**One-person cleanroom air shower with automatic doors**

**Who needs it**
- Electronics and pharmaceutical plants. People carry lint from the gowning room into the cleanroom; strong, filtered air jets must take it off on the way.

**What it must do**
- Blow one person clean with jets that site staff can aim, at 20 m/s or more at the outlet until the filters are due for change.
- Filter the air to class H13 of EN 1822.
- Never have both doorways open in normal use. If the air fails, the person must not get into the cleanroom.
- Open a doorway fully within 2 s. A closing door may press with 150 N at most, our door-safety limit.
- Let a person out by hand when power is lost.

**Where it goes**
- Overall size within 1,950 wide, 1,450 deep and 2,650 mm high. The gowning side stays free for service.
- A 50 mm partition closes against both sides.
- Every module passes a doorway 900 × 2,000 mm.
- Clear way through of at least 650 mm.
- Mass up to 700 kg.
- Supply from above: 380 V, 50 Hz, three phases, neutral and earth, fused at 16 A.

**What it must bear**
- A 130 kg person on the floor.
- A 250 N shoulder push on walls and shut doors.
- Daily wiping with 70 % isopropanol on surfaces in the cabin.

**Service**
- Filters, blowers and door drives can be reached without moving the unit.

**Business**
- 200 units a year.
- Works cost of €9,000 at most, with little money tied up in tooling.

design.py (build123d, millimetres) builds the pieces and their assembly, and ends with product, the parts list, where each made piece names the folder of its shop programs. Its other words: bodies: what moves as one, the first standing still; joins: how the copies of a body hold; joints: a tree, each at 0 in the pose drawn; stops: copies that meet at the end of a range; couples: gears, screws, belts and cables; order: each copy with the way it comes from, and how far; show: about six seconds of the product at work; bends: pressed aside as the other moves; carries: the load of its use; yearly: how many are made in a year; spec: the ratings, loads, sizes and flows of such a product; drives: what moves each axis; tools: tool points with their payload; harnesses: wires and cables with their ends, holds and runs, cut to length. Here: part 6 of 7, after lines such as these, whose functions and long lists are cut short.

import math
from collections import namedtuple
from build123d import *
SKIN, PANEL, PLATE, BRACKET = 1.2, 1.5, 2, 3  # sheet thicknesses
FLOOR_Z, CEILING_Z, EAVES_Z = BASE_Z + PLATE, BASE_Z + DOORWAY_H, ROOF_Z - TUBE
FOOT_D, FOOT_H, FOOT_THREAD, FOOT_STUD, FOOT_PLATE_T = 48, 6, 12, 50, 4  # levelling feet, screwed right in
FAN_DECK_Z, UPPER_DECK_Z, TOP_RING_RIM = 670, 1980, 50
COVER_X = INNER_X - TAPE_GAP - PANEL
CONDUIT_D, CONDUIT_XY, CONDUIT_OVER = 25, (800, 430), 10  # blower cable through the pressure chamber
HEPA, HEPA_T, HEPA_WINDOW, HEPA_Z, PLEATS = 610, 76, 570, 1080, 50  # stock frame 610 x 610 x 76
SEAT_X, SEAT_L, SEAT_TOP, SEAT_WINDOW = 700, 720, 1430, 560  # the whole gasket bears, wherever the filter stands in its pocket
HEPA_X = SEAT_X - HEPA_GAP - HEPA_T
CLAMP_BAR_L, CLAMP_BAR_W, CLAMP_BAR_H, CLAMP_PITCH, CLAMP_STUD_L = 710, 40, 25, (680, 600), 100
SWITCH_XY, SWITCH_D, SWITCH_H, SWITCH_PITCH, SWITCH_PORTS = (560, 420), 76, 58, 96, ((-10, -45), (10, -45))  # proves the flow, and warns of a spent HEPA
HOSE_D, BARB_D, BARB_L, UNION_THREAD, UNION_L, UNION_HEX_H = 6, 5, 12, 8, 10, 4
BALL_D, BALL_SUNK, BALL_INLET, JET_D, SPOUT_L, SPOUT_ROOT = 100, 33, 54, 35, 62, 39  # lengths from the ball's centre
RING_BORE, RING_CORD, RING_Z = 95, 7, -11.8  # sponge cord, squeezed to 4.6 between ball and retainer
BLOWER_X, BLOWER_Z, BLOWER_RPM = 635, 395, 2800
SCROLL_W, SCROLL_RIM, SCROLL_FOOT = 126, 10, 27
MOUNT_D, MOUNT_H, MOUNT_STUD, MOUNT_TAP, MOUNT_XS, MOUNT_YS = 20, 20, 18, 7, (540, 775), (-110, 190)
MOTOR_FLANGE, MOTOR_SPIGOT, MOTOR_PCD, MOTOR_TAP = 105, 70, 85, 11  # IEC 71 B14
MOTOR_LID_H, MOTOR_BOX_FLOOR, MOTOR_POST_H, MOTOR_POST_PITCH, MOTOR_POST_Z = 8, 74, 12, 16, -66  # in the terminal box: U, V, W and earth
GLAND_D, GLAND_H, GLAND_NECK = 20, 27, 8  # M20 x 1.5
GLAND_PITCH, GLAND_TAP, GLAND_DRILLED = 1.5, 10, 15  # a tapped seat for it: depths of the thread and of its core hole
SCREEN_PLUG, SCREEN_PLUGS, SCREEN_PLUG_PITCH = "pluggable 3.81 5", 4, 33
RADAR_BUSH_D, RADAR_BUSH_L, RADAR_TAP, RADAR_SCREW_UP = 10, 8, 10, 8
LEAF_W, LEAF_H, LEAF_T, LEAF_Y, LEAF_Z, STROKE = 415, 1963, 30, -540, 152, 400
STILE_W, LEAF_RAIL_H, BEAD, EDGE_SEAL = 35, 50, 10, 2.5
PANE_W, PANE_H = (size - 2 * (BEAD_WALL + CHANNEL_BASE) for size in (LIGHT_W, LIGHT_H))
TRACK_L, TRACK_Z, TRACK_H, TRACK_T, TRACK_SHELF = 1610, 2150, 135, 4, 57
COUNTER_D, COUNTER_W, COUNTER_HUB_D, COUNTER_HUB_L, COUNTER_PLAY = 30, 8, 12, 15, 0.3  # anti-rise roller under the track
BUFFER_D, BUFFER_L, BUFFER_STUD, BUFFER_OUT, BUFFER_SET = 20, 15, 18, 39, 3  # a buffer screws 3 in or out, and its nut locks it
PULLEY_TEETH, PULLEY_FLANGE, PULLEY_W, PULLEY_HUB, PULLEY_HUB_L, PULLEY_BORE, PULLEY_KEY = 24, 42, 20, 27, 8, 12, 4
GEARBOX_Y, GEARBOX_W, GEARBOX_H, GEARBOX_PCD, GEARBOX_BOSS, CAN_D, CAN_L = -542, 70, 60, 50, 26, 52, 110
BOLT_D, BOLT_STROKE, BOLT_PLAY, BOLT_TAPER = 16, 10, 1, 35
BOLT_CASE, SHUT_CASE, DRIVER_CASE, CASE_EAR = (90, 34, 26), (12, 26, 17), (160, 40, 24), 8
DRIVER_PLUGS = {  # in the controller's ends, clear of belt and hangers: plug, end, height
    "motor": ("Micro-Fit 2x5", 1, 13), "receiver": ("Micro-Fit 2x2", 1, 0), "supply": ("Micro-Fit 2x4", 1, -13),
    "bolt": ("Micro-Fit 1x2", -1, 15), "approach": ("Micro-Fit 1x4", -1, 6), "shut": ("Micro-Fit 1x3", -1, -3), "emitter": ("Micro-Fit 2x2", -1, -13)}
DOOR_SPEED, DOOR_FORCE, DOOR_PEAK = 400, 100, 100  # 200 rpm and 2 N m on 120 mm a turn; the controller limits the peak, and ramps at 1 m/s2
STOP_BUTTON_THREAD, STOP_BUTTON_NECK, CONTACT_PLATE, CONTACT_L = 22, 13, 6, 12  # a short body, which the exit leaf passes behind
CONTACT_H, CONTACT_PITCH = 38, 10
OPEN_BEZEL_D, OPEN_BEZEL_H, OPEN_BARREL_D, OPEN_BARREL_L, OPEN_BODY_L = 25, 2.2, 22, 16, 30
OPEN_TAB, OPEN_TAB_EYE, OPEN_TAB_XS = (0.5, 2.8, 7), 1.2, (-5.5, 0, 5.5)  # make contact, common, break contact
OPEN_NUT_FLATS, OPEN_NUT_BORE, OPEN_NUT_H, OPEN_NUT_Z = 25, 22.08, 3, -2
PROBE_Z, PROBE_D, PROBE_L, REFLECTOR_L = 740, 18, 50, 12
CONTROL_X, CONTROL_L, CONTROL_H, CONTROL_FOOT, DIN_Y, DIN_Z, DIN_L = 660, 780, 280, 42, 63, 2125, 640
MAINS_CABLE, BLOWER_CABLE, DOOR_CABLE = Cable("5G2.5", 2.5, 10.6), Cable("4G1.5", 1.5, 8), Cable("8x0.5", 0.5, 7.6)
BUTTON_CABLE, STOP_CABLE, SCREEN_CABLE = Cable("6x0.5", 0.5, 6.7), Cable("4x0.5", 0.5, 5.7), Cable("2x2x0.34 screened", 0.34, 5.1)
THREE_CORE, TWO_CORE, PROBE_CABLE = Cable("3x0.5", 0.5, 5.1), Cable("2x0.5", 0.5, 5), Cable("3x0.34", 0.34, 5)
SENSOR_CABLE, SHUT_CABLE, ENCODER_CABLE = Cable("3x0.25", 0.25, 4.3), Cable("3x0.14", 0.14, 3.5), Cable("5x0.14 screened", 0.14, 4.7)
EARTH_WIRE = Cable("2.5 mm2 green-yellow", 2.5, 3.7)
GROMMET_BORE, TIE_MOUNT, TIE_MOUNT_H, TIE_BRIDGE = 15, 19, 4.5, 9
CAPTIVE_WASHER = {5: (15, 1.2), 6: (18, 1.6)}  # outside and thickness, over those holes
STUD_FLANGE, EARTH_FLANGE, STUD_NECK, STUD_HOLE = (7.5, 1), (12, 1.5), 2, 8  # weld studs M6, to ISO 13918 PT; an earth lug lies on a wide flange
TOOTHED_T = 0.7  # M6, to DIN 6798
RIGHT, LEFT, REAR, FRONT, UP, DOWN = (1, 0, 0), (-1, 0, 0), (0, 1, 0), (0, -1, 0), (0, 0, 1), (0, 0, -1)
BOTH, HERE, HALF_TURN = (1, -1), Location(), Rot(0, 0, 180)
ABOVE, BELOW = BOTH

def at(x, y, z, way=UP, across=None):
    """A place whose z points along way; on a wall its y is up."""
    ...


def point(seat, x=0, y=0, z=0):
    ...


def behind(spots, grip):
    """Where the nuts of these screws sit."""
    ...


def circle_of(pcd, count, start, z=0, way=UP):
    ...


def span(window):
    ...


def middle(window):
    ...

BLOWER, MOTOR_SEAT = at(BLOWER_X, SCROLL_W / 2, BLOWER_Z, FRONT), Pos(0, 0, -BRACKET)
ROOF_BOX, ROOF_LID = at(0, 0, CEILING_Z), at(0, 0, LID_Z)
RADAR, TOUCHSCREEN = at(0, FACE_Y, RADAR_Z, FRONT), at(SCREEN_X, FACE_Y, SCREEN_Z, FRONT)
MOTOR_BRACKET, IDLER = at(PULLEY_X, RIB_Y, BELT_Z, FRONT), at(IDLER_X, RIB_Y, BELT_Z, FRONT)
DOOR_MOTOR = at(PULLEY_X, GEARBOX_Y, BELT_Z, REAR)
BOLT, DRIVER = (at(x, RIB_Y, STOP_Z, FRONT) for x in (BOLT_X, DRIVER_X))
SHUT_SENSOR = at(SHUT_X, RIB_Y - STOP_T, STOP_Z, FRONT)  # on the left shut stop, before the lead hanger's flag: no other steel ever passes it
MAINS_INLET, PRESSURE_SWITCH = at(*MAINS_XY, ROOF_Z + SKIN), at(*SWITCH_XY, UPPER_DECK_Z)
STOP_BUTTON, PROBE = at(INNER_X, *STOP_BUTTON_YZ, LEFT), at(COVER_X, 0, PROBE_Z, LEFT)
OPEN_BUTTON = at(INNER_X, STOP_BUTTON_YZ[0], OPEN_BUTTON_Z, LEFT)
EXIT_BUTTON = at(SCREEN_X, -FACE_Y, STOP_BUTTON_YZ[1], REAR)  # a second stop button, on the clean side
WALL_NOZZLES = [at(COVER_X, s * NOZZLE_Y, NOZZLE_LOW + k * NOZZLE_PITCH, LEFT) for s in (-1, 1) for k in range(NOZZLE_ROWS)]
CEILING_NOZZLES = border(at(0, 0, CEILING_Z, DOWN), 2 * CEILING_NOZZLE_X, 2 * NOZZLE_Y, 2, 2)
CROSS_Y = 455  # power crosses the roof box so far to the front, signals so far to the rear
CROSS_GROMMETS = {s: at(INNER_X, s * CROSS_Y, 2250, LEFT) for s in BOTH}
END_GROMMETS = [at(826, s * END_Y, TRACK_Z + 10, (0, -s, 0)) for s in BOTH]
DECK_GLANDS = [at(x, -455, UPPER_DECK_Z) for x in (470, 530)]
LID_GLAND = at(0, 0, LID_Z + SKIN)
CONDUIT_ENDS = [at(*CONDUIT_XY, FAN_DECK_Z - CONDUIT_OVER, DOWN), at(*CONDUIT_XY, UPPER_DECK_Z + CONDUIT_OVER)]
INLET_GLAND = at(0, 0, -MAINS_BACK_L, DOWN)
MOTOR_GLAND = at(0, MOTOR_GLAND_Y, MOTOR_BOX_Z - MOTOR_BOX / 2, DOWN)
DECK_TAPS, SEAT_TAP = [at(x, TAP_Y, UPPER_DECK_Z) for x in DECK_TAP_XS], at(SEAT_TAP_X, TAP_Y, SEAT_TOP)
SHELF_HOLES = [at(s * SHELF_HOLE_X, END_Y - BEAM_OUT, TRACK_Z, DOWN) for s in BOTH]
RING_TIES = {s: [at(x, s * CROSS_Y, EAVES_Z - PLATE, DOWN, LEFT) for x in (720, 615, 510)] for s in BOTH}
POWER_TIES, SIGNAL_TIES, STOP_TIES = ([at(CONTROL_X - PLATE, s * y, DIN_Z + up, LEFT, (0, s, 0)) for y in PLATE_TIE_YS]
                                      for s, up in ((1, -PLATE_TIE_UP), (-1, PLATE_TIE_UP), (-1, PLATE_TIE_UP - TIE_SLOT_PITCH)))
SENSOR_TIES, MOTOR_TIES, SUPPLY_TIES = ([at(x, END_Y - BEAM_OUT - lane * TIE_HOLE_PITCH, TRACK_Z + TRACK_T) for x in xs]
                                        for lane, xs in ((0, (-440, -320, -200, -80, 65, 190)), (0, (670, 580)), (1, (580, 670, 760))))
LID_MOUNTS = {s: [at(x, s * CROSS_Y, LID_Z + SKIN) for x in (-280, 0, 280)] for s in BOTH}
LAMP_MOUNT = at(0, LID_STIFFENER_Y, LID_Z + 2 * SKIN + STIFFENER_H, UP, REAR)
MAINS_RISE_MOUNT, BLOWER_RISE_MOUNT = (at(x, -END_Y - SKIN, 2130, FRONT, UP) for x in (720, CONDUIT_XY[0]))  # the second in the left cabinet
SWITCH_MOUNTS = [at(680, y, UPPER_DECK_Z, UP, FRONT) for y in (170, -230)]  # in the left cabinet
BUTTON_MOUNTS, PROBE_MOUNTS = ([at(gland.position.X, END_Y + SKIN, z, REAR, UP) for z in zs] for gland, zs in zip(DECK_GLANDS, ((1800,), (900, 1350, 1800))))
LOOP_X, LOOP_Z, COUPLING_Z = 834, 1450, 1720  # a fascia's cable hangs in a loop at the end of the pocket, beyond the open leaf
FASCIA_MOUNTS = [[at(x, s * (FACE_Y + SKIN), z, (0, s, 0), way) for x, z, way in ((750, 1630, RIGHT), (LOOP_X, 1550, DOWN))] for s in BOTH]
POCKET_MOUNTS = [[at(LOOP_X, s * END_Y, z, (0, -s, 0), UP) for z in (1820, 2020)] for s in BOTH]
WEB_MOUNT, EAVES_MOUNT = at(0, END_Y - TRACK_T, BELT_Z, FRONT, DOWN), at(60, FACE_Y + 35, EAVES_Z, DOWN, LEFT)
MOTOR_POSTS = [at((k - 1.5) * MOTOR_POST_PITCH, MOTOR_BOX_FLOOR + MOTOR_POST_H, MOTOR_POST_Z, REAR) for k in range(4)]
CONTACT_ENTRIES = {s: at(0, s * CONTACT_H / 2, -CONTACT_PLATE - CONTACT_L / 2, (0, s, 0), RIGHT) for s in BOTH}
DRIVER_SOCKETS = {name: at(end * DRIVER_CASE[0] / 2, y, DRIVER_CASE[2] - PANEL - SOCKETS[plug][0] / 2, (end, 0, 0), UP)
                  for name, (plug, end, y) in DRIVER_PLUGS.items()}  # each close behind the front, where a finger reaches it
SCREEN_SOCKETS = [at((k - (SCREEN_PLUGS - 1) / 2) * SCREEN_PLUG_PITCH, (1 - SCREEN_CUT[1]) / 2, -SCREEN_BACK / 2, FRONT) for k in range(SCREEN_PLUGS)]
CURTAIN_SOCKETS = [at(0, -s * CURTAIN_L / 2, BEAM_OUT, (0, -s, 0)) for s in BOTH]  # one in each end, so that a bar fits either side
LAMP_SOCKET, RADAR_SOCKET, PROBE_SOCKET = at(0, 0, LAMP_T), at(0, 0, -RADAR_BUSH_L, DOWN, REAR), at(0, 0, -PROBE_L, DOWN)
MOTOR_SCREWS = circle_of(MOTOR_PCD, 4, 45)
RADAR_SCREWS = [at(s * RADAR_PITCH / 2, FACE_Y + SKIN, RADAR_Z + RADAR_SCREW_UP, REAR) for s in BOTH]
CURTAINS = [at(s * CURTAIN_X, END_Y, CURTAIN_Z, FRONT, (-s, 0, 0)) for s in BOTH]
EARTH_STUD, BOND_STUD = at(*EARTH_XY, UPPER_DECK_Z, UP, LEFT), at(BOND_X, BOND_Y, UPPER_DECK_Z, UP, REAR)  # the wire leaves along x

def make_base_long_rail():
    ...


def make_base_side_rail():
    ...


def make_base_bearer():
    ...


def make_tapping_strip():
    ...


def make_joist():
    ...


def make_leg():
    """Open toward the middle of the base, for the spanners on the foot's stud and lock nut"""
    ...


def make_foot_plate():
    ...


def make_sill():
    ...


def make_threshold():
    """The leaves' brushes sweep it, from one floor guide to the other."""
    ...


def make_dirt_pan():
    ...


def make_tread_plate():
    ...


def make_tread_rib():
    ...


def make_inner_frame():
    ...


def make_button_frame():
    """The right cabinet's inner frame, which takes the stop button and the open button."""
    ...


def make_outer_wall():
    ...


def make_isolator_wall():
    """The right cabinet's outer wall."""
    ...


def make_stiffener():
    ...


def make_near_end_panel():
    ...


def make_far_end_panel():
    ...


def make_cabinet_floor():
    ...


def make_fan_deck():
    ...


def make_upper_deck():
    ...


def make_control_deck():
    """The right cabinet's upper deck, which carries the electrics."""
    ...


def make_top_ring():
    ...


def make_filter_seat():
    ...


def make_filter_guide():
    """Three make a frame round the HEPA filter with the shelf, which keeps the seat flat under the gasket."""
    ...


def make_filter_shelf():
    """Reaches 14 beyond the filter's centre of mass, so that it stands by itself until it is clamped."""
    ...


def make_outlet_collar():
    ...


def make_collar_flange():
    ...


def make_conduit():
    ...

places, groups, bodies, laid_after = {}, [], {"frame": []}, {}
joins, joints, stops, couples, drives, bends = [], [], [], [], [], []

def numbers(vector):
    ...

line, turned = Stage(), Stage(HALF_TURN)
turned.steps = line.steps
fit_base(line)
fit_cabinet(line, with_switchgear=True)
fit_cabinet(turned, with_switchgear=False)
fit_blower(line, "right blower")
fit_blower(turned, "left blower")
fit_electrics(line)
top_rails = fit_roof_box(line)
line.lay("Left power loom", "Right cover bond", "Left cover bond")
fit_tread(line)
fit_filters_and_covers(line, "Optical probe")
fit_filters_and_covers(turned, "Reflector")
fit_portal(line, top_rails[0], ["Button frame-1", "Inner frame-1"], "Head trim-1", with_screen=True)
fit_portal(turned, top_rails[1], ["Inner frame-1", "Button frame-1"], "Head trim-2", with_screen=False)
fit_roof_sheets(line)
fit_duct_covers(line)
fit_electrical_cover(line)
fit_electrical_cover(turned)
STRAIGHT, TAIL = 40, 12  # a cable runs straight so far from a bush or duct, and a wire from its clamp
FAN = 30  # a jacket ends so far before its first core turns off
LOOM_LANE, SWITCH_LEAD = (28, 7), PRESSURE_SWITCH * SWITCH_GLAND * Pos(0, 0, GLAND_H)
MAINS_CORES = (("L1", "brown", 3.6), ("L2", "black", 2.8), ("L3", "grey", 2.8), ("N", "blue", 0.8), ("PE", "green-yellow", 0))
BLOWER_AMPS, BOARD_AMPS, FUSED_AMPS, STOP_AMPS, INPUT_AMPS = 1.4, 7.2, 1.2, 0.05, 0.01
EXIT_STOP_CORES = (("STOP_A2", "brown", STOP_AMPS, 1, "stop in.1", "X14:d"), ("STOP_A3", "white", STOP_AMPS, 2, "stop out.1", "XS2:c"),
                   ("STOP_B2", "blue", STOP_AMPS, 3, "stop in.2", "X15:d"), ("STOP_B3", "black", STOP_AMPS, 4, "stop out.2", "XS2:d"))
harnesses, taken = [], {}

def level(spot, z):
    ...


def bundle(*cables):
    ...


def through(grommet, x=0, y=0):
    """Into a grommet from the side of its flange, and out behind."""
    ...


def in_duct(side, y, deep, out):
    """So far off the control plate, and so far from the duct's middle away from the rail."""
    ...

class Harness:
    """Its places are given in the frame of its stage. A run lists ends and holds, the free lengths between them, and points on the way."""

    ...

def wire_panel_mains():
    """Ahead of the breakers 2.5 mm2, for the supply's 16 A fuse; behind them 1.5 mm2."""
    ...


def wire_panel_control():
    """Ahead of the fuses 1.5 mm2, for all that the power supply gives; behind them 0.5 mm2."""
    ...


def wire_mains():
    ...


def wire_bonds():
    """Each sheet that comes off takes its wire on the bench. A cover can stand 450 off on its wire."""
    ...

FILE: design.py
def up_from_the_blower(power):
    """The first part of a run: from the motor's posts through its gland, in a loop that lets it shake, and up the conduit."""
    motor = BLOWER * MOTOR_SEAT
    posts = at(0, MOTOR_POSTS[0].position.Y, MOTOR_POST_Z, DOWN, REAR)
    return [power.end("motor", "ring M4", "Blower motor housing", motor * posts, [motor * post for post in MOTOR_POSTS], fitted_in_place=True),
            79, power.grip("gland", "Blower motor housing", motor * MOTOR_GLAND),
            450, point(motor * MOTOR_GLAND, z=150), point(CONDUIT_ENDS[0], z=150), power.grip("foot", "Conduit bush", CONDUIT_ENDS[0], 0),
            UPPER_DECK_Z - FAN_DECK_Z + 2 * CONDUIT_OVER, power.grip("head", "Conduit bush", CONDUIT_ENDS[1], 0)]


def blower_cores(side, k):
    phases = [(f"{side}_{phase}", MAINS_CORES[n][1], BLOWER_AMPS, n + 1, f"K{k}:{2 * n + 2}") for n, phase in enumerate("UVW")]
    return [*phases, (*MAINS_CORES[-1], 4, f"XE{k}:d")]


def wire_blowers():
    power = Harness("Right blower cable")
    power.run(*up_from_the_blower(power), 250, point(CONDUIT_ENDS[1], -STRAIGHT, 0, 55),
              *power.land("duct", BLOWER_CABLE, "motor", 1, (39, -3), *blower_cores("RIGHT", 1)))

    power, d = Harness("Left power loom", turned), bundle(BLOWER_CABLE, EARTH_WIRE)  # with the left cabinet's earth
    rise = power.run(*up_from_the_blower(power), 155, *power.ties("rise", [BLOWER_RISE_MOUNT], d))
    power.run(power.ring("stud", EARTH_STUD * Rot(0, 0, -90)), 320, point(CONDUIT_ENDS[1], -STRAIGHT, FAN, TAIL), rise)
    left = power.run(rise, 200, *power.ties("left ring", RING_TIES[1], d, "Top ring"))
    power.stage = line
    power.run(left, 238, *through(HALF_TURN * CROSS_GROMMETS[1])[::-1], *power.ties("lid", LID_MOUNTS[-1], d),
              238, *through(CROSS_GROMMETS[-1]), *power.ties("right ring", RING_TIES[-1][-1:], d, "Top ring"),
              430, point(RING_TIES[-1][-1], -70, 0, STRAIGHT), point(POWER_TIES[0], -105, 0, 60), *power.ties("plate", POWER_TIES, d, "Control plate"),
              432, point(POWER_TIES[-1], 130, 0, TAIL), *power.land("duct", BLOWER_CABLE, "motor", 1, (38, 7), *blower_cores("LEFT", 2)))
    power.branch("duct", "XE2:c")
    power.wire("PE", "stud", "XE2:c", EARTH_WIRE.kind)


def stop_contacts(harness, button):
    """The upper and the lower clamps of a stop button's two contacts."""
    block = button * Pos(0, 0, -STOP_BUTTON_NECK)
    for name, side in (("stop in", ABOVE), ("stop out", BELOW)):
        harness.end(name, "ferrule", "Stop button contacts", block * CONTACT_ENTRIES[side], pitch=CONTACT_PITCH)
    return [point(block * CONTACT_ENTRIES[side], z=FAN) for side in BOTH]


def wire_cabin():
    cabin, fork = Harness("Cabin button cable"), point(BUTTON_MOUNTS[0], -FAN, 0, TIE_MOUNT_H + BUTTON_CABLE.d / 2)
    (over, under), drop = stop_contacts(cabin, STOP_BUTTON), level(DECK_GLANDS[0].position, fork.Z - 50)
    tabs = OPEN_BUTTON * at(middle(OPEN_TAB_XS), 0, -OPEN_BODY_L - 1, DOWN)
    cabin.end("open", "spade 2.8", "Open button body", tabs, pitch=span(OPEN_TAB_XS), fitted_in_place=True)
    cabin.strip("fork", fork, DOWN)
    for name, last in (("stop in", over), ("stop out", under), ("open", point(tabs, z=20))):
        cabin.run("fork", level(fork, fork.Z - TAIL), drop, level(drop, last.Z), last, name, dressed=True)
    cabin.run("fork", FAN, *cabin.ties("wall", BUTTON_MOUNTS, BUTTON_CABLE.d), 198, cabin.grip("gland", "Cable gland", DECK_GLANDS[0]),
              460, point(DECK_GLANDS[0], 60, -TAIL, 85),
              *cabin.land("duct", BUTTON_CABLE, "fork", -1, (41, 9),
                          ("STOP_A1", "white", STOP_AMPS, "stop in.1", "XS1:c"), ("STOP_A2", "brown", STOP_AMPS, "stop out.1", "X14:c"),
                          ("STOP_B1", "green", STOP_AMPS, "stop in.2", "XS1:d"), ("STOP_B2", "yellow", STOP_AMPS, "stop out.2", "X15:c"),
                          ("FUSED", "grey", INPUT_AMPS, "open.2", "X6:c"), ("OPEN", "pink", INPUT_AMPS, "open.1", "XS3:c")))

    probe = Harness("Probe cable")  # its slack lies on the fan deck, and lets the nozzle panel stand 300 off
    probe.run(probe.end("probe", "M12 4", "Optical probe", PROBE * PROBE_SOCKET), 750, point(PROBE, 60, -30, -210), point(PROBE, 450, -30, -190),
              *probe.ties("wall", PROBE_MOUNTS, PROBE_CABLE.d), 198, probe.grip("gland", "Small gland", DECK_GLANDS[1]),
              370, point(DECK_GLANDS[1], STRAIGHT, 0, 60),
              *probe.land("duct", PROBE_CABLE, "probe", -1, (35, 10),
                          ("FUSED", "brown", 0.03, 1, "X6:d"), ("GND", "blue", 0.03, 3, "X10:c"), ("OCCUPIED", "black", INPUT_AMPS, 4, "XS3:d")))


def wire_hoses(side, stage):
    air = Harness(f"{side} hoses", stage)
    ports = [("Pressure switch", PRESSURE_SWITCH * Pos(*port, SWITCH_H / 2)) for port in SWITCH_PORTS]
    clean, dirty, seat = (("Hose union", tap * Pos(0, 0, UNION_HEX_H + 2)) for tap in (*DECK_TAPS, SEAT_TAP))
    under = ("Hose union", behind(DECK_TAPS[1:], UNION_L + 2)[0])
    for name, start, length, end in (("low", clean, 260, ports[0]), ("high", dirty, 260, ports[1]), ("seat", seat, 600, under)):
        ends = air.end(f"{name} from", "fitting", *start), air.end(f"{name} to", "fitting", *end)
        air.run(ends[0], length, ends[1])
        air.cables.append({"kind": "PU hose 6x4", "d": HOSE_D, "from": ends[0], "to": ends[1]})


def coupling(harness, k, plug, way, mate):
    """Half of the plug pair at which a fascia parts from its cabinet."""
    return harness.end("coupling", plug, None, at(*level(point(POCKET_MOUNTS[k][0], z=9), COUPLING_Z), way), mates=f"{mate}.coupling")


def along_the_fascia(lead, k, cable, plug, mate):
    """The last part of a run. The loop lets the fascia stand 300 off while it is unplugged."""
    loop = [level(point(mounts[k][-1], z=TAIL), LOOP_Z) for mounts in (FASCIA_MOUNTS, POCKET_MOUNTS)]
    first, second = (lead.ties("fascia", [mount], cable.d) for mount in FASCIA_MOUNTS[k])
    return [*first, 130, *second, 390, *loop, coupling(lead, k, plug, DOWN, mate)]


def up_the_pocket(loom, k, cable, plug, mate, length, *beside):
    """The first part of a run: from the coupling into the cabinet. The length counts from its last tie."""
    return [coupling(loom, k, plug, UP, mate), 60, *loom.ties("pocket", POCKET_MOUNTS[k], cable.d),
            length, point(END_GROMMETS[k], 8 * BOTH[k], -FAN, STRAIGHT), *through(END_GROMMETS[k], *beside)]


def wire_screen():
    """One twisted pair feeds it, the other carries RS-485; the screen is earthed on the rail."""
    cores = (("PE", "screen", 0, 1, "XE4:a"), ("FUSED", "brown", 0.3, 2, "X7:a"), ("GND", "white", 0.3, 3, "X12:a"),
             ("RS485_A", "green", INPUT_AMPS, 4, "PLC1:A"), ("RS485_B", "yellow", INPUT_AMPS, 5, "PLC1:B"))
    lead = Harness("Screen lead")
    lead.run(lead.end("screen", SCREEN_PLUG, "Touchscreen housing", TOUCHSCREEN * SCREEN_SOCKETS[-1]),
             110, *along_the_fascia(lead, 0, SCREEN_CABLE, "M12 5", "Screen cable"))
    lead.cable(SCREEN_CABLE, "screen", "coupling", *[(*core[:4], core[3]) for core in cores])
    loom = Harness("Screen cable")
    loom.run(*up_the_pocket(loom, 0, SCREEN_CABLE, "M12 5", "Screen lead", 555, 3, -3), *loom.land("duct", SCREEN_CABLE, "coupling", -1, (41, 10), *cores))


def controller_plug(harness, name, **more):
    return harness.end(f"{name} plug", DRIVER_PLUGS[name][0], "Door controller", DRIVER * DRIVER_SOCKETS[name], **more)


def along_the_shelf(loom):
    """The first part of a door cable's run, from its controller to the end of the track."""
    return [controller_plug(loom, "supply"), 120, *loom.ties("shelf", SUPPLY_TIES, DOOR_CABLE.d, "Track")]


def door_cores(door, block, first_input):
    signals = [(f"{door}_{name}", colour, INPUT_AMPS, 6 + k, f"PLC1:I{first_input + k}")
               for k, (name, colour) in enumerate((("APPROACH", "pink"), ("CURTAIN", "blue"), ("SHUT", "red")))]
    return [("GND", "white", 3, 1, f"{block}.1"), (f"{door}_BOLT", "green", 0.2, 2, f"{block}.2"), (f"{door}_OPEN", "yellow", INPUT_AMPS, 3, f"{block}.3"),
            (f"{door}_DRIVE", "brown", 2.5, 4, f"{block}.4"), ("AUX", "grey", 0.3, 5, f"{block}.5"), *signals]


def wire_entry_door():
    loom = Harness("Entry door cable")
    loom.run(*along_the_shelf(loom), 310, *through(END_GROMMETS[0], -2, 2),
             *loom.land("duct", DOOR_CABLE, "supply plug", -1, (39, 1), *door_cores("ENTRY", "J3", 7)))


def switch_cores(side, feed, terminal):
    return [("FUSED", "brown", 2 * INPUT_AMPS, 1, feed), (f"{side}_FLOW", "white", INPUT_AMPS, 2, f"{terminal}:c"),
            (f"{side}_SPENT", "green", INPUT_AMPS, 3, f"{terminal}:d")]


def into_the_duct(loom, side, tie, *cables):
    """The last part of a loom's run: round the front of the control plate. Each cable: its start, length in the duct, kind, lane and cores."""
    loom.holds["mouth"] = {"at": numbers(in_duct(side, TAIL - CONTROL_L / 2, *LOOM_LANE)), "along": list(REAR)}
    for start, inside, cable, lane, *cores in cables:
        loom.run("mouth", inside, loom.land(f"duct from {start}", cable, start, -1, lane, *cores)[-1])
    return [point(tie, 115, 0, FAN), in_duct(side, -CONTROL_L / 2 - FAN, *LOOM_LANE), "mouth"]

def wire_signal_loom():
    """Exit door, left pressure switch and lamp cross the roof box together."""
    loom, two, three = Harness("Signal loom", turned), bundle(DOOR_CABLE, THREE_CORE), bundle(DOOR_CABLE, THREE_CORE, TWO_CORE)
    door, left = (loom.ties("left ring", ties, d, "Top ring") for ties, d in ((RING_TIES[-1][:1], DOOR_CABLE.d), (RING_TIES[-1][1:], two)))
    loom.run(*along_the_shelf(loom), 280, *through(END_GROMMETS[0]), *door, 105, *left)
    corner = Vector(SWITCH_MOUNTS[0].position.X, TAIL - CROSS_Y)
    loom.run(loom.end("switch", "lead", "Pressure switch", SWITCH_LEAD), 290, *loom.ties("deck", SWITCH_MOUNTS, THREE_CORE.d),
             490, level(corner, UPPER_DECK_Z + STRAIGHT), level(corner, EAVES_Z - STRAIGHT), left[0])
    loom.stage = line
    lid = loom.run(left[-1], 238, *through(HALF_TURN * CROSS_GROMMETS[-1])[::-1], *loom.ties("lid", LID_MOUNTS[1][:2], two),
                   280, *loom.ties("lid", LID_MOUNTS[1][2:], three))
    lamp = loom.end("lamp", "M8 3", "Lamp housing", ROOF_BOX * LAMP_SOCKET, fitted_in_place=True)  # under the ceiling: the lamp comes down 140 on its loop
    loom.run(lamp, 260, point(ROOF_BOX, 100, 0, 85), loom.grip("gland", "Small gland", LID_GLAND),
             190, *loom.ties("stiffener", [LAMP_MOUNT], TWO_CORE.d), 450, lid)
    plate = loom.run(lid, 238, *through(CROSS_GROMMETS[1]), *loom.ties("right ring", RING_TIES[1][-1:], three, "Top ring"),
                     255, *loom.ties("plate", SIGNAL_TIES, three, "Control plate"))
    loom.run(plate, 262, *into_the_duct(loom, ABOVE, SIGNAL_TIES[-1], ("supply plug", 58, DOOR_CABLE, (32, 9), *door_cores("EXIT", "J4", 10)),
                                        (lamp, 39, TWO_CORE, (25, 9), ("LAMP", "brown", 0.75, 1, "J5.2"), ("GND", "blue", 0.75, 3, "J5.1"))), cover="ties")
    loom.run(plate, 525, point(SIGNAL_TIES[-1], 140, 0, TAIL), *loom.land("duct", THREE_CORE, "switch", -1, (29, -3), *switch_cores("LEFT", "X7:d", "XS5")))


def wire_exit_stop():
    """The right pressure switch joins the exit's stop button behind the control plate."""
    loom, corner = Harness("Exit stop loom"), point(SWITCH_LEAD, z=2 * TAIL)
    plate = loom.ties("plate", STOP_TIES, bundle(STOP_CABLE, THREE_CORE), "Control plate")
    loom.run(*up_the_pocket(loom, 1, STOP_CABLE, "M12 4", "Exit button lead", 498), point(STOP_TIES[0], -125, 0, TAIL), *plate)
    loom.run(loom.end("switch", "lead", "Pressure switch", SWITCH_LEAD), corner, level(corner, STOP_TIES[0].position.Z), plate[0], dressed=True)
    stop = [(*core, clamp) for *core, _, clamp in EXIT_STOP_CORES]
    loom.run(plate[-1], 360, *into_the_duct(loom, BELOW, STOP_TIES[-1], ("coupling", 139, STOP_CABLE, (23, 9), *stop),
                                            ("switch", 119, THREE_CORE, (29, 10), *switch_cores("RIGHT", "X7:c", "XS4"))), cover="ties")

    lead, fork = Harness("Exit button lead"), point(FASCIA_MOUNTS[1][0], -2 * FAN, 0, TIE_MOUNT_H + STOP_CABLE.d / 2)
    lead.strip("fork", fork, LEFT)
    for name, last in zip(("stop in", "stop out"), stop_contacts(lead, EXIT_BUTTON)):
        lead.run("fork", fork - Vector(FAN, 0), level(fork - Vector(FAN, 0), last.Z), last, name, dressed=True)
    lead.run("fork", 2 * FAN, *along_the_fascia(lead, 1, STOP_CABLE, "M12 4", "Exit stop loom"))
    lead.cable(STOP_CABLE, "coupling", "fork", *[core[:-1] for core in EXIT_STOP_CORES])


def wire_operator(door, stage):
    """Every lead lies on the track's shelf, behind the rollers and under the hangers' tabs. Nothing is wired to a leaf."""
    leads, net = Harness(f"{door} sensor leads", stage), door.upper()
    plugs = {name: controller_plug(leads, name) for name in ("approach", "shut")}
    for name, bar, socket, hole in zip(("receiver", "emitter"), CURTAINS, CURTAIN_SOCKETS, SHELF_HOLES):
        plugs[name] = controller_plug(leads, name, fitted_in_place=True, keyed="each reaches only its own end of the controller")
        leads.run(leads.end(name, "M8 3", "Light curtain", bar * socket), 175, leads.grip(f"{name} grommet", "Shelf grommet", hole, -TRACK_T / 2))
    leads.run("receiver grommet", 69, plugs["receiver"])
    alone, shared = (leads.ties("shelf", ties, d, "Track")
                     for ties, d in ((SENSOR_TIES[:-2], SENSOR_CABLE.d), (SENSOR_TIES[-2:], bundle(SENSOR_CABLE, SENSOR_CABLE, SHUT_CABLE))))
    leads.run("emitter grommet", 95, *alone, 145, *shared)
    outlet = SHUT_SENSOR * at(0, -SHUT_CASE[1] / 2, SHUT_CASE[2] / 2, FRONT)
    leads.run(leads.end("shut", "lead", "Shut sensor", outlet), level(outlet.position, TRACK_Z + TRACK_T + SHUT_CABLE.d / 2), shared[0], dressed=True)
    # The approach sensor's lead passes over the belt between the two clamps' travels. Its loop lets the header cover stand 100 off.
    leads.run(leads.end("approach", "M8 3", "Approach sensor case", RADAR * RADAR_SOCKET, exit=stage.way(RIGHT)),
              220, point(RADAR, 110, 60, -20), *leads.ties("eaves", [EAVES_MOUNT], SENSOR_CABLE.d),
              150, point(WEB_MOUNT, -55, 0, FAN), *leads.ties("web", [WEB_MOUNT], SENSOR_CABLE.d), 140, point(WEB_MOUNT, 80, 0, 8), shared[0])
    for name, length in (("approach", 107), ("shut", 104), ("emitter", 101)):
        leads.run(shared[-1], length, plugs[name])
    for name in plugs:  # the emitter's third core is its test input
        cable, amps, pins = (SHUT_CABLE, 0.02, (1, 2, 3)) if name == "shut" else (SENSOR_CABLE, 0.08, (1, 3, 4))
        leads.cable(cable, name, plugs[name], ("AUX", "brown", amps, pins[0], 1), ("GND", "blue", amps, pins[1], 2),
                    (f"{net}_{name.upper()}_SIGNAL", "black", INPUT_AMPS, pins[2], 3))

    leads = Harness(f"{door} drive leads", stage)
    coil, plug = leads.end("bolt", "lead", "Door lock case", BOLT * at(BOLT_CASE[0] / 2, 10, BOLT_CASE[2] / 2, RIGHT)), controller_plug(leads, "bolt")
    leads.run(coil, 79, plug)
    leads.cable(TWO_CORE, coil, plug, (f"{net}_BOLT", "brown", 0.2, 1, 1), ("GND", "blue", 0.2, 2, 2))
    outlet = DOOR_MOTOR * at(-GEARBOX_W / 2, 0, -CAN_D / 2, LEFT)
    motor, plug = leads.end("motor", "lead", "Door motor case", outlet), controller_plug(leads, "motor")
    leads.run(motor, 280, point(outlet, z=50), point(MOTOR_BRACKET, 90, 0, 20), point(MOTOR_BRACKET, 90, -70, 14),  # round the end of the belt
              *leads.ties("shelf", MOTOR_TIES, bundle(THREE_CORE, ENCODER_CABLE), "Track"), 129, point(DRIVER * DRIVER_SOCKETS["motor"], z=55), plug)
    leads.cable(THREE_CORE, motor, plug, *[(f"{net}_{phase}", MAINS_CORES[k][1], 2.5, k + 1, k + 1) for k, phase in enumerate("UVW")])
    halls = (("5V", "brown"), ("0V", "white"), ("HALL_U", "green"), ("HALL_V", "yellow"), ("HALL_W", "grey"), ("SCREEN", "screen"))
    leads.cable(ENCODER_CABLE, motor, plug, *[(f"{net}_{name}", colour, INPUT_AMPS, k, k) for k, (name, colour) in enumerate(halls, 5)])


wire_panel_mains()
wire_panel_control()
wire_mains()
wire_bonds()
wire_blowers()
wire_cabin()
wire_screen()
wire_entry_door()
wire_signal_loom()
wire_exit_stop()
wire_operator("Entry", line)
wire_operator("Exit", turned)
wire_hoses("Right", line)
wire_hoses("Left", turned)


# ---------------------------------------------------------------- Pieces

def made(material, finish, names):
    return {name: {"folder": name.lower().replace(" ", "_"), "material": material, "finish": finish} for name in names.split(", ")}


def bought(what, material, finish, grams, *threads, **more):
    return {"bought": what, "material": material, "finish": finish, "grams": grams, **({"threads": list(threads)} if threads else {}), **more}


def thread(male, d, pitch, start, end, spot=HERE):
    return {"male": male, "d": d, "pitch": pitch, "from": numbers((spot * Pos(0, 0, start)).position), "to": numbers((spot * Pos(0, 0, end)).position)}


def standard(title, norm, sizes, material=None):
    return {f"{title} {size}": {"bought": f"{norm} {size}", "material": material or STAINLESS, "finish": "stainless steel"} for size in sizes.split()}


STAINLESS, ALLOY = "stainless steel 304", "aluminium 6063-T6"
HARD_STAINLESS = "stainless steel 420"  # what clinches or taps into 304 is hardened
BLOWER_MOTOR = "three-phase blower motor, IEC frame 71 B14, 380 V 0.55 kW, 2800 rpm"
DOOR_GEAR_MOTOR = "brushless right-angle bevel gear motor with encoder, 24 V 60 W, 200 rpm, 2 N m, with leads"
LOCK = "solenoid bolt 24 V, 30 W to throw and 5 W to hold 200 N, 10 mm stroke, hardened conical nose, return spring 20 N, with a lead"
TOOTHED_IDLER = "toothed idler pulley HTD 5M, 24 teeth, 15 mm belt, on two ball bearings, bore 8"
HEPA_FILTER, PREFILTER = "HEPA filter H13, 610 x 610 x 76, 1000 m3/h, with gasket 16 x 8", "washable panel filter G4, 560 x 360 x 25"
PANEL_LAMP, SCREEN_UNIT = "LED panel lamp 300 x 300, 24 V 18 W, IP54, with a socket", "touchscreen 7 inch, 24 V 7 W"
ISOLATOR_UNIT = "flush-mounting switch-disconnector, 4 poles and an earth terminal, 400 V 25 A, padlockable handle, 90 degrees with detents"
COUNTER_UNIT = "acetal roller 30 x 8 on a ball bearing, with a hub 12 x 15 tapped M6"
RADAR_UNIT, STOP_UNIT = "microwave door sensor 24 V 2 W", "emergency stop button 24 V for a 22.3 hole, short body, latching, two opening contacts"
INLET_UNIT = "mains appliance inlet plug IEC 60309, 400 V 16 A, five poles, flanged, with a terminal hood"
OPEN_UNIT = "panel push button 22 mm, momentary, flush, 5 A"
REFLECTOR_UNIT = "round reflector 34 with M18 stem, glass face sealed into a stainless housing"

pieces = {
    **made(STAINLESS, "stainless steel",
           "Base long rail, Base side rail, Base bearer, Joist, Leg, Foot plate, Sill, Dirt pan, Tread plate, Tread rib, "
           "Inner frame, Button frame, Outer wall, Near end panel, Far end panel, Cabinet floor, Fan deck, Upper deck, Control deck, Top ring, "
           "Filter seat, Filter guide, Outlet collar, Collar flange, Conduit, Riser, Riser branch, Mount rail, Fan cover, Nozzle panel, Panel rib, "
           "Electrical cover, Prefilter well, Return grille, Clamp bar, Filter shelf, Nozzle socket, Ball front, Ball back, Nozzle retainer, "
           "Roof box, Roof box ledge, Roof box lid, Head trim, Top long rail, Top side rail, Top bearer, Middle roof sheet, Side roof sheet, "
           "Jamb, Lintel, Threshold, Jamb cleat, Fascia, Screen fascia, Header cover, Leaf stile, Leaf rail, Leaf lug, Long bead, Short bead, "
           "Leaf infill, Kick plate, Kick rail, Stile cap, Belt guard, Stiffener, Inlet roof sheet, Tapping strip, Isolator wall, Isolator well, "
           "Mains conduit, Ceiling angle, Middle bulkhead, Side bulkhead, Button fascia, Screwed stile, Rail plug, Lintel sleeve, "
           "Leading stile, Head cleat, Clamp stop"),
    **made("steel DC01", "zinc steel",
           "Motor plate, Inlet plate, Scroll wrap, Outlet flange, Blower skid, Inlet ring, Inlet guard, Wheel disc, Wheel ring, Wheel blade, Control plate"),
    **made("mild steel S235", "zinc steel",
           "Lower belt arm, Upper belt arm, Idler slide, Tension anchor, Door motor bracket, Stop bracket, Wheel hub, Idler post, Hanger, Shut flag"),
    **made("free-cutting steel 11SMnPb30", "zinc steel", "Roller spacer"),
    **made(ALLOY, "aluminium", "Track"),
    **made("aluminium 6061-T6", "aluminium", "Belt clamp"),
    **made("acetal (POM)", "white plastic", "Roller"),
    **made("acetal (POM)", "light grey plastic", "Floor guide, Seat ring"),
    **made("FR4", "green", "Relay board"),
    "Pane": bought(f"sealed double glazing 4-18-4 of toughened glass, {PANE_H:g} x {PANE_W:g}", "glass", "clear", 13000),
    "Glazing channel": bought("glazing channel for 26 mm glass, 4.4 m", "rubber EPDM", "light grey rubber", 420),
    "Leaf core": bought("rigid polyurethane board, cut and sanded to size", "foam", "white foam", 530),
    "Flush pull": bought("pressed flush pull for sliding doors, 146 x 30, recess 120 x 24 x 16", STAINLESS, "stainless steel", 50),
    "Port sleeve": bought("flanged push-in sleeve for tube 114.3 x 1.5", "rubber EPDM", "light grey rubber", 42),
    "Edge seal": bought("self-adhesive door edge strip 20 x 4.3, with one lip", "rubber EPDM", "dark grey rubber", 60),
    "Edge strip": bought("self-adhesive non-slip strip for steps 35 x 1, 790 long", "rubber EPDM", "yellow rubber", 33),
    "Eaves seal": bought("self-adhesive lip strip 12 x 10, 1692 long", "rubber EPDM", "light grey rubber", 35),
    "Sill brush": bought("self-adhesive pile strip 7 x 8, 410 long", "felt", "grey felt", 5),
    "Head brush": bought("self-adhesive pile strip 7 x 6, 832 long", "felt", "grey felt", 8),
    "Jamb brush": bought("self-adhesive pile strip 7 x 6, 1923 long", "felt", "grey felt", 18),
    "Fan cover tape": bought("soft closed-cell EPDM foam tape 10 x 10, 2.5 m", "foam", "grey foam", 30),
    "Nozzle panel tape": bought("soft closed-cell EPDM foam tape 10 x 10, 4.1 m", "foam", "grey foam", 49),
    "Electrical cover tape": bought("soft closed-cell EPDM foam tape 10 x 10, 2.2 m", "foam", "grey foam", 26),
    "Roof box tape": bought("soft closed-cell EPDM foam tape 10 x 10, 3.4 m", "foam", "grey foam", 41),
    "Outlet gasket": bought("closed-cell EPDM foam tape 12 x 10, 0.6 m", "foam", "grey foam", 10),
    "Levelling foot": bought("levelling foot M12 x 50, 48 across, with a hexagon on its stud", STAINLESS, "stainless steel", 130,
                             thread(True, FOOT_THREAD, 1.75, FOOT_H, FOOT_H + FOOT_STUD)),
    "HEPA frame": bought(HEPA_FILTER, ALLOY, "aluminium", 2300),
    "HEPA media": bought(HEPA_FILTER, "glass-fibre filter paper", "white paper", 1900),
    "HEPA gasket": bought(HEPA_FILTER, "foam", "grey foam", 46),
    "Prefilter frame": bought(PREFILTER, ALLOY, "aluminium", 330),
    "Prefilter media": bought(PREFILTER, "felt", "white felt", 60),
    "Friction ring": bought(f"closed-cell EPDM sponge cord {RING_CORD}, spliced to a bore of {RING_BORE}", "foam", "black foam", 4),
    "Blower motor housing": bought(BLOWER_MOTOR, "aluminium A380", "#3f6690 paint", 5175, *[thread(False, 6, 1, 0, -MOTOR_TAP, s) for s in MOTOR_SCREWS]),
    "Blower motor lid": bought(BLOWER_MOTOR, "aluminium A380", "#3f6690 paint", 105),
    "Blower motor cowl": bought(BLOWER_MOTOR, "steel DC01", "#3f6690 paint", 180),
    "Blower motor shaft": bought(BLOWER_MOTOR, "steel C45", "steel", 540),
    "Rubber mount": bought("rubber vibration mount 20 x 20, M6 stud and socket", "rubber NR", "black rubber", 20,
                           thread(True, 6, 1, 0, -MOUNT_STUD), thread(False, 6, 1, MOUNT_H, MOUNT_H - MOUNT_TAP)),
    "Lamp housing": bought(PANEL_LAMP, ALLOY, "aluminium", 620),
    "Lamp diffuser": bought(PANEL_LAMP, "PC", "white plastic", 175),
    "Approach sensor case": bought(RADAR_UNIT, "ABS", "#c8cacc plastic", 170, *[thread(False, 4, 0.7, -SKIN, -RADAR_TAP, RADAR.inverse() * s) for s in RADAR_SCREWS]),
    "Approach sensor lens": bought(RADAR_UNIT, "PC", "black plastic", 30),
    "Touchscreen housing": bought(SCREEN_UNIT, "PC-ABS V0", "black plastic", 500),
    "Touchscreen glass": bought(SCREEN_UNIT, "glass", "#3fa9c4 plastic", 40),
    "Touchscreen clamp": bought("panel mounting clamp with M4 screw", "PA6-GF30", "black plastic", 4),
    "Light curtain": bought("door light curtain bar, 16 beams, 1660 long, 24 V 2 W", ALLOY, "black paint", 650),
    "Optical probe": bought("retro-reflective photoelectric sensor M18, 24 V, IP67", "PBT-GF30", "dark grey plastic", 25, thread(True, PROBE_D, 1, 0, -PROBE_L)),
    "Reflector": bought(REFLECTOR_UNIT, STAINLESS, "stainless steel", 42, thread(True, PROBE_D, 1, 0, -REFLECTOR_L)),
    "Reflector glass": bought(REFLECTOR_UNIT, "glass", "clear", 3),
    "Lock nut M18": bought("sensor lock nut M18 x 1", STAINLESS, "stainless steel", 8, thread(False, PROBE_D, 1, 0, 4)),
    "Bearing inner ring": {"bought": "BEARING 608"},
    "Bearing outer ring": {"bought": "BEARING 608"},
    "Circlip": bought("bore circlip DIN 472 22 x 1, groove 23 x 1.1", "spring steel", "blackened spring steel", 1, flexible=True),
    "Counter roller": bought(COUNTER_UNIT, "acetal (POM)", "white plastic", 10),
    "Counter roller hub": bought(COUNTER_UNIT, "bearing steel 100Cr6", "steel", 10, thread(False, 6, 1, 0, COUNTER_HUB_L)),
    "Door belt": bought("timing belt HTD 2800-5M, 15 wide", "rubber CR", "black rubber", 140, flexible=True),
    "Drive pulley": bought("flanged timing pulley 24-5M-15, bore 12 with keyway and set screw", "aluminium 6061-T6", "aluminium", 59,
                           thread(False, 5, 0.8, PULLEY_HUB / 2, PULLEY_BORE / 2, at(0, 0, -(PULLEY_W + PULLEY_HUB_L) / 2, REAR))),
    "Idler wheel": bought(TOOTHED_IDLER, "aluminium 6061-T6", "aluminium", 60),
    "Idler sleeve": bought(TOOTHED_IDLER, "bearing steel 100Cr6", "steel", 13),
    "Door motor case": bought(DOOR_GEAR_MOTOR, "aluminium A380", "dark grey paint", 1300,
                              *[thread(False, 5, 0.8, 0, -10, s) for s in circle_of(GEARBOX_PCD, 4, 45)]),
    "Door motor shaft": bought(DOOR_GEAR_MOTOR, "steel C45", "steel", 60),
    "Stop buffer": bought("rubber buffer 20 x 15, M6 stud", "rubber NR", "black rubber", 12, thread(True, 6, 1, 0, -BUFFER_STUD)),
    "Door lock case": bought(LOCK, "steel DC01", "zinc steel", 380),
    "Door lock bolt": bought(LOCK, HARD_STAINLESS, "steel", 28),
    "Shut sensor": bought("inductive block sensor 24 V, 4 mm range, with a lead", "PBT-GF30", "orange plastic", 25),
    "Door controller": bought("sliding door motor controller 24 V 5 A", "ABS V0", "black plastic", 220),
    "DIN rail": bought("DIN rail 35 x 7.5, 640 long", "steel DC01", "zinc steel", 239),
    "Wire duct": bought("slotted wiring duct 30 x 45, 780 long", "PVC", "grey plastic", 140),
    "Duct cover": bought("snap-on cover for wiring duct 30, 780 long", "PVC", "grey plastic", 55),
    "Terminal bridge": bought("plug-in bridge for four terminals, pitch 5.2, 24 A", "copper", "red plastic", 3),
    "Mains inlet": bought(INLET_UNIT, "PA6 V0", "red plastic", 115),
    "Mains inlet hood": bought(INLET_UNIT, "PA6 V0", "red plastic", 55, thread(False, GLAND_D, GLAND_PITCH, 0, -GLAND_NECK, INLET_GLAND)),
    "Pressure switch": bought("differential air pressure switch 50 to 500 Pa, two contacts 24 V 1 A that are set apart, with a lead", "PA6-GF30", "light grey plastic", 150),
    "Hose union": bought("bulkhead hose union M8, barbs for a bore of 4", STAINLESS, "stainless steel", 10, thread(True, UNION_THREAD, 1.25, 0, -UNION_L)),
    "Conduit bush": bought("push-in end bush for conduit 25, for a cable of 8", "rubber EPDM", "black rubber", 5),
    "Mains bush": bought("push-in end bush for a bore of 18, for a cable of 10 to 11", "rubber EPDM", "black rubber", 4),
    "Tie mount": bought("self-adhesive cable tie mount 19 x 19, acrylic adhesive", "PA6", "white plastic", 1),
    "End stop": bought("DIN rail end clamp", "PA6 V0", "grey plastic", 10),
    "Isolator": bought(ISOLATOR_UNIT, "PA6 V0", "yellow plastic", 260),
    "Isolator handle": bought(ISOLATOR_UNIT, "PA6 V0", "red plastic", 25),
    "Motor breaker": bought("DIN rail motor circuit breaker 400 V, 1 to 1.6 A, with an auxiliary make contact", "PA6 V0", "grey plastic", 300),
    "Contactor": bought("DIN rail contactor, 3 poles and a break contact, 400 V 9 A, coil 24 V", "PA6 V0", "grey plastic", 290),
    "Control breaker": bought("DIN rail circuit breaker C4, 2 poles, 230 V", "PA6 V0", "light grey plastic", 220),
    "Power supply": bought("DIN rail power supply 230 V to 24 V 10 A", "aluminium 5052-H32", "aluminium", 900),
    "Safety relay": bought("DIN rail safety relay 24 V, monitored reset, contacts 8 A", "PA6 V0", "yellow plastic", 300),
    "PLC": bought("DIN rail PLC 24 V, 14 inputs, 10 relay outputs, serial port", "PC-ABS V0", "dark grey plastic", 430),
    "Terminal": bought("DIN rail terminal block 2.5 mm2, four clamps", "PA6 V0", "grey plastic", 13),
    "Two-level terminal": bought("two-level terminal block 2.5 mm2, for a top-hat rail", "PA6 V0", "grey plastic", 16),
    "Earth terminal": bought("DIN rail earth terminal block 4 mm2, four clamps", "PA6 V0", "green plastic", 20),
    "Fuse terminal": bought("DIN rail fuse terminal block 4 mm2, with a fuse 5 x 20 of T3.15 A", "PA6 V0", "black plastic", 18),
    "Earth nut M6": bought("nut M6 with a captive toothed washer, A2", STAINLESS, "stainless steel", 2.6, thread(False, 6, 1, TOOTHED_T, TOOTHED_T + 5.2)),
    "Stop button body": bought(STOP_UNIT, "PA6-GF30", "chrome", 14, thread(True, STOP_BUTTON_THREAD, 1.5, -0.5, -STOP_BUTTON_NECK)),
    "Stop button head": bought(STOP_UNIT, "PC", "red plastic", 9),
    "Stop button nut": bought(STOP_UNIT, "PA6-GF30", "black plastic", 4, thread(False, STOP_BUTTON_THREAD, 1.5, 0, 6)),
    "Stop button contacts": bought(STOP_UNIT, "PA6 V0", "dark grey plastic", 28),
    "Open button body": bought(OPEN_UNIT, STAINLESS, "stainless steel", 29, thread(True, OPEN_BARREL_D, 1, 0, -OPEN_BARREL_L)),
    "Open button head": bought(OPEN_UNIT, STAINLESS, "stainless steel", 5),
    "Open button nut": bought(OPEN_UNIT, "nickel brass", "nickel", 5, thread(False, OPEN_BARREL_D, 1, OPEN_NUT_Z, OPEN_NUT_Z - OPEN_NUT_H)),
    "Cable gland": bought("cable gland M20 x 1.5, for 6 to 12", "PA6", "light grey plastic", 11, thread(True, GLAND_D, GLAND_PITCH, 0, -GLAND_NECK)),
    "Small gland": bought("cable gland M20 x 1.5, for 4 to 9", "PA6", "light grey plastic", 11, thread(True, GLAND_D, GLAND_PITCH, 0, -GLAND_NECK)),
    "Mains gland": bought("cable gland M20 x 1.5, for 7 to 13", "PA6 V0", "black plastic", 11, thread(True, GLAND_D, GLAND_PITCH, 0, -GLAND_NECK)),
    "Lock nut M20": bought("gland lock nut M20 x 1.5", "PA6", "light grey plastic", 2, thread(False, GLAND_D, GLAND_PITCH, 0, 5)),
    "Grommet": bought("push-in rubber grommet for a hole of 20, bore 15", "rubber EPDM", "black rubber", 2, flexible=True),
    "Shelf grommet": bought("push-in gripping grommet for a hole of 16 in a wall of 4, for a cable of 3 to 5", "rubber EPDM", "black rubber", 2, flexible=True),
    "Blind grommet": bought("blind push-in rubber grommet for a hole of 20", "rubber EPDM", "light grey rubber", 3, flexible=True),
    "Weld stud M6x12": bought("weld stud M6 x 12, ISO 13918 PT, A2", STAINLESS, "stainless steel", 2.3, thread(True, 6, 1, STUD_NECK, 12)),
    "Weld stud M6x100": bought("weld stud M6 x 100, A2", STAINLESS, "stainless steel", 18, thread(True, 6, 1, STUD_NECK, CLAMP_STUD_L)),
    "Earth stud": bought("earthing weld stud M6 x 12, flange 12, A2", STAINLESS, "stainless steel", 3.3, thread(True, 6, 1, STUD_NECK, 12)),
    "Flange nut M6": bought("serrated flange nut M6, DIN 6923, A2", STAINLESS, "stainless steel", 3.3, thread(False, 6, 1, 0, 6)),
    **{f"Washer screw M{d}x{length}": bought(f"button head screw M{d} x {length} with a captive washer of {CAPTIVE_WASHER[d][0]}, A2", STAINLESS,
                                             "stainless steel", grams, thread(True, d, pitch, 0, CAPTIVE_WASHER[d][1] - length))
       for d, length, pitch, grams in ((5, 10, 0.8, 3.7), (5, 30, 0.8, 6.3), (6, 12, 1, 6.5))},
    **standard("Screw", "ISO7380", "M3x8 M4x8 M4x16 M4x20 M5x10 M5x12 M5x16 M5x40 M6x8 M6x10 M6x12 M6x16"),
    **standard("Countersunk screw", "ISO10642", "M5x8"),
    **standard("Cap screw", "ISO4762", "M8x20 M8x30"),
    **standard("Hex screw", "ISO4017", "M6x30"),
    **standard("Set screw", "ISO4026", "M5x6 M6x8"),
    **standard("Tapping screw", "TAPPING", "3.5x9.5 3.5x16 4.8x13 4.8x16", HARD_STAINLESS),
    **standard("Nut", "ISO4032", "M4 M6 M12"),
    **standard("Nylon-insert nut", "ISO10511", "M4"),
    **standard("Thin nut", "ISO4035", "M6 M8 M12"),
    **standard("Clinch nut", "CLINCH", "M5 M6", HARD_STAINLESS),
    **standard("Clinch stud", "STUD", "M4x10", HARD_STAINLESS),
    **standard("Standoff", "STANDOFF", "M3x12 M5x8", HARD_STAINLESS),
}

product = {
    "name": "Stainless cleanroom air shower with automatic sliding doors",
    "yearly": 200,
    "pieces": pieces,
    "bodies": bodies,
    # Sheet is spot or stitch welded; along the air path and round the bulkheads its seams and corner reliefs are then filled with sealant
    # The screws and nuts of the blowers, their mounts and the door operators go in with medium-strength thread locker
    "joins": joins,
    "joints": joints,
    "stops": stops,
    "couples": couples,
    "bends": bends,
    "drives": drives,
    "tools": [{"on": "Tread plate-1", "at": [0, 0, FLOOR_Z], "payload_kg": 150}],
    "carries": [{"on": ["Tread plate-1"], "newtons": 1500}],
    # Mains, 380 V 3.6 A, 5 x 2.5 mm2: from the inlet on the roof down one conduit to the isolator, and up the other to the terminals.
    #   Glands grip it at the inlet and on both conduits.
    #   Earth: unswitched past the isolator to the rail's earth terminals, and on to both motors, the power supply and a stud in each cabinet;
    #     from a second stud to each electrical cover.
    #   The inlet's roof sheet, the PLC, the data cable's screen and the 0 V row are earthed too.
    #   Each blower, 0.55 kW 1.4 A: motor breaker, contactor, 4 x 1.5 mm2 down its conduit; the left one first crosses the roof box.
    # Control, 24 V 10 A: power supply behind the control breaker, to the relay board's fuses and, through T3.15 A, to the bridged terminals.
    #   Stop buttons, in the cabin and by the exit: two channels in series to the safety relay, which drops both contactors, door motors and bolts.
    #     It pulls in again only on a reset from the touchscreen, which passes a break contact of each contactor: a welded one blocks it.
    #     Without power the bolts spring back and the bevel gears can be driven backward, so that the leaves slide open by their pulls.
    #   Open button, in the cabin: 24 V and an input. It ends the blow and opens the entry; the exit stays bolted.
    #   PLC outputs: two contactors and the reset; to the relay board open and bolt for each door, and lamp. Each open relay blocks the other.
    #   Each door, 8 x 0.5 mm2 to its controller: from the board 0 V, bolt, open, motor power (2.5 A, fused), 24 V; to the PLC approach, curtain, shut.
    #     From the controller, a lead each to the motor, the bolt, the shut sensor, the approach sensor and both curtain bars.
    #     The PLC throws a bolt only while its shut sensor is on, and then holds it whatever the sensor reads.
    #     A sensor that drops out behind a thrown bolt is reported, and keeps the other door bolted.
    #   Lamp, 0.75 A: from the board; it stays lit after a stop. Touchscreen, 0.3 A: 24 V, 0 V and the serial pair.
    #   Probe: 24 V, 0 V and an input. Motor breakers: 24 V through both auxiliary contacts to an input; no cycle starts while it is off.
    #   Each pressure switch, with a hose to either side of its HEPA filter: 24 V and two inputs, flow over 70 Pa and spent over 380 Pa.
    #     The blow is timed only while both report flow. If either fails to for 3 s, both blowers stop, the exit stays bolted and the entry opens.
    "harnesses": harnesses,
    "order": line.steps,
    "show": [{"move": {"entry bolt": BOLT_STROKE}, "seconds": 0.2},
             {"move": {"entry right leaf": STROKE}, "light": True, "seconds": 1.4},
             {"move": {"entry right leaf": 0}, "seconds": 1.4},
             {"move": {"entry bolt": 0}, "seconds": 0.2},
             {"move": {"right blower": 2880, "left blower": 2880}, "seconds": 1.2, "steady": True},
             {"move": {"exit bolt": BOLT_STROKE}, "seconds": 0.2},
             {"move": {"exit right leaf": STROKE}, "seconds": 1.4},
             {"move": {"exit right leaf": 0}, "seconds": 1.4},
             {"move": {"exit bolt": 0}, "seconds": 0.2}],

    "spec": {
        "size": [1743, 1280, 2384],
        "grams": 530000,
        "volts": 380, "watts": 1400, "rpm": BLOWER_RPM, "range_c": [5, 40], "bar": 0.009,
        "work": [{"drive": f"{door} right leaf", "by": "motor", "out": f"{door} left leaf", "travel": STROKE, "newtons": DOOR_FORCE / 2, "rated": DOOR_FORCE}
                 for door in ("entry", "exit")],
        "loads": [{"on": "Tread plate-1", "newtons": 1500, "way": list(DOWN), "at": [0, 0, FLOOR_Z]},
                  {"on": "Leading stile-1", "newtons": 300, "way": list(REAR), "at": [STILE_W / 2, LEAF_Y - LEAF_T / 2, 1300]},  # a shoulder against a shut leaf
                  {"on": "Nozzle panel-1", "newtons": 300, "way": list(RIGHT), "at": [COVER_X, 0, 1300]}],  # and against the cabin's wall
        "wetted": ["Filter seat-1", "Nozzle panel-1", "Riser-1", "Roof box-1", "Ball front-1", "Friction ring-1"],
        "meets": ["clean air", "isopropanol"],
        "mates": [["Nut M12-1", "M12"], ["Motor plate-1", f"PCD {MOTOR_PCD}"], ["Filter seat-1", f"HEPA {HEPA} x {HEPA}"]],
        "flows": [{"of": "air", "bar": 0.009, "in": [BLOWER_X, -SCROLL_W / 2, BLOWER_Z], "out": [SEAT_X, 0, HEPA_Z]},
                  *[{"of": "air", "bar": 0.004, "in": [HEPA_X, 0, HEPA_Z], "out": numbers((jet * Pos(0, 0, 20)).position), "bore": JET_D}
                    for jet in (WALL_NOZZLES[0], CEILING_NOZZLES[-1])]],
    },
}


def copies(name, piece):
    return [place * piece for place in places[name]]


if __name__ == "__main__":
    assembly = Compound(children=[
        *copies("Base long rail", make_base_long_rail()),  # Base long rail
        *copies("Base side rail", make_base_side_rail()),  # Base side rail
        *copies("Base bearer", make_base_bearer()),  # Base bearer
        *copies("Tapping strip", make_tapping_strip()),  # Tapping strip
        *copies("Joist", make_joist()),  # Joist
        *copies("Leg", make_leg()),  # Leg
        *copies("Foot plate", make_foot_plate()),  # Foot plate
        *copies("Sill", make_sill()),  # Sill
        *copies("Threshold", make_threshold()),  # Threshold
        *copies("Dirt pan", make_dirt_pan()),  # Dirt pan
        *copies("Tread plate", make_tread_plate()),  # Tread plate
        *copies("Tread rib", make_tread_rib()),  # Tread rib
        *copies("Inner frame", make_inner_frame()),  # Inner frame
        *copies("Button frame", make_button_frame()),  # Button frame
        *copies("Outer wall", make_outer_wall()),  # Outer wall
        *copies("Isolator wall", make_isolator_wall()),  # Isolator wall
        *copies("Stiffener", make_stiffener()),  # Stiffener
        *copies("Near end panel", make_near_end_panel()),  # Near end panel
        *copies("Far end panel", make_far_end_panel()),  # Far end panel
        *copies("Cabinet floor", make_cabinet_floor()),  # Cabinet floor
        *copies("Fan deck", make_fan_deck()),  # Fan deck
        *copies("Upper deck", make_upper_deck()),  # Upper deck
        *copies("Control deck", make_control_deck()),  # Control deck
        *copies("Top ring", make_top_ring()),  # Top ring
        *copies("Filter seat", make_filter_seat()),  # Filter seat
        *copies("Filter guide", make_filter_guide()),  # Filter guide
        *copies("Filter shelf", make_filter_shelf()),  # Filter shelf
        *copies("Outlet collar", make_outlet_collar()),  # Outlet collar
        *copies("Collar flange", make_collar_flange()),  # Collar flange
        *copies("Conduit", make_conduit()),  # Conduit
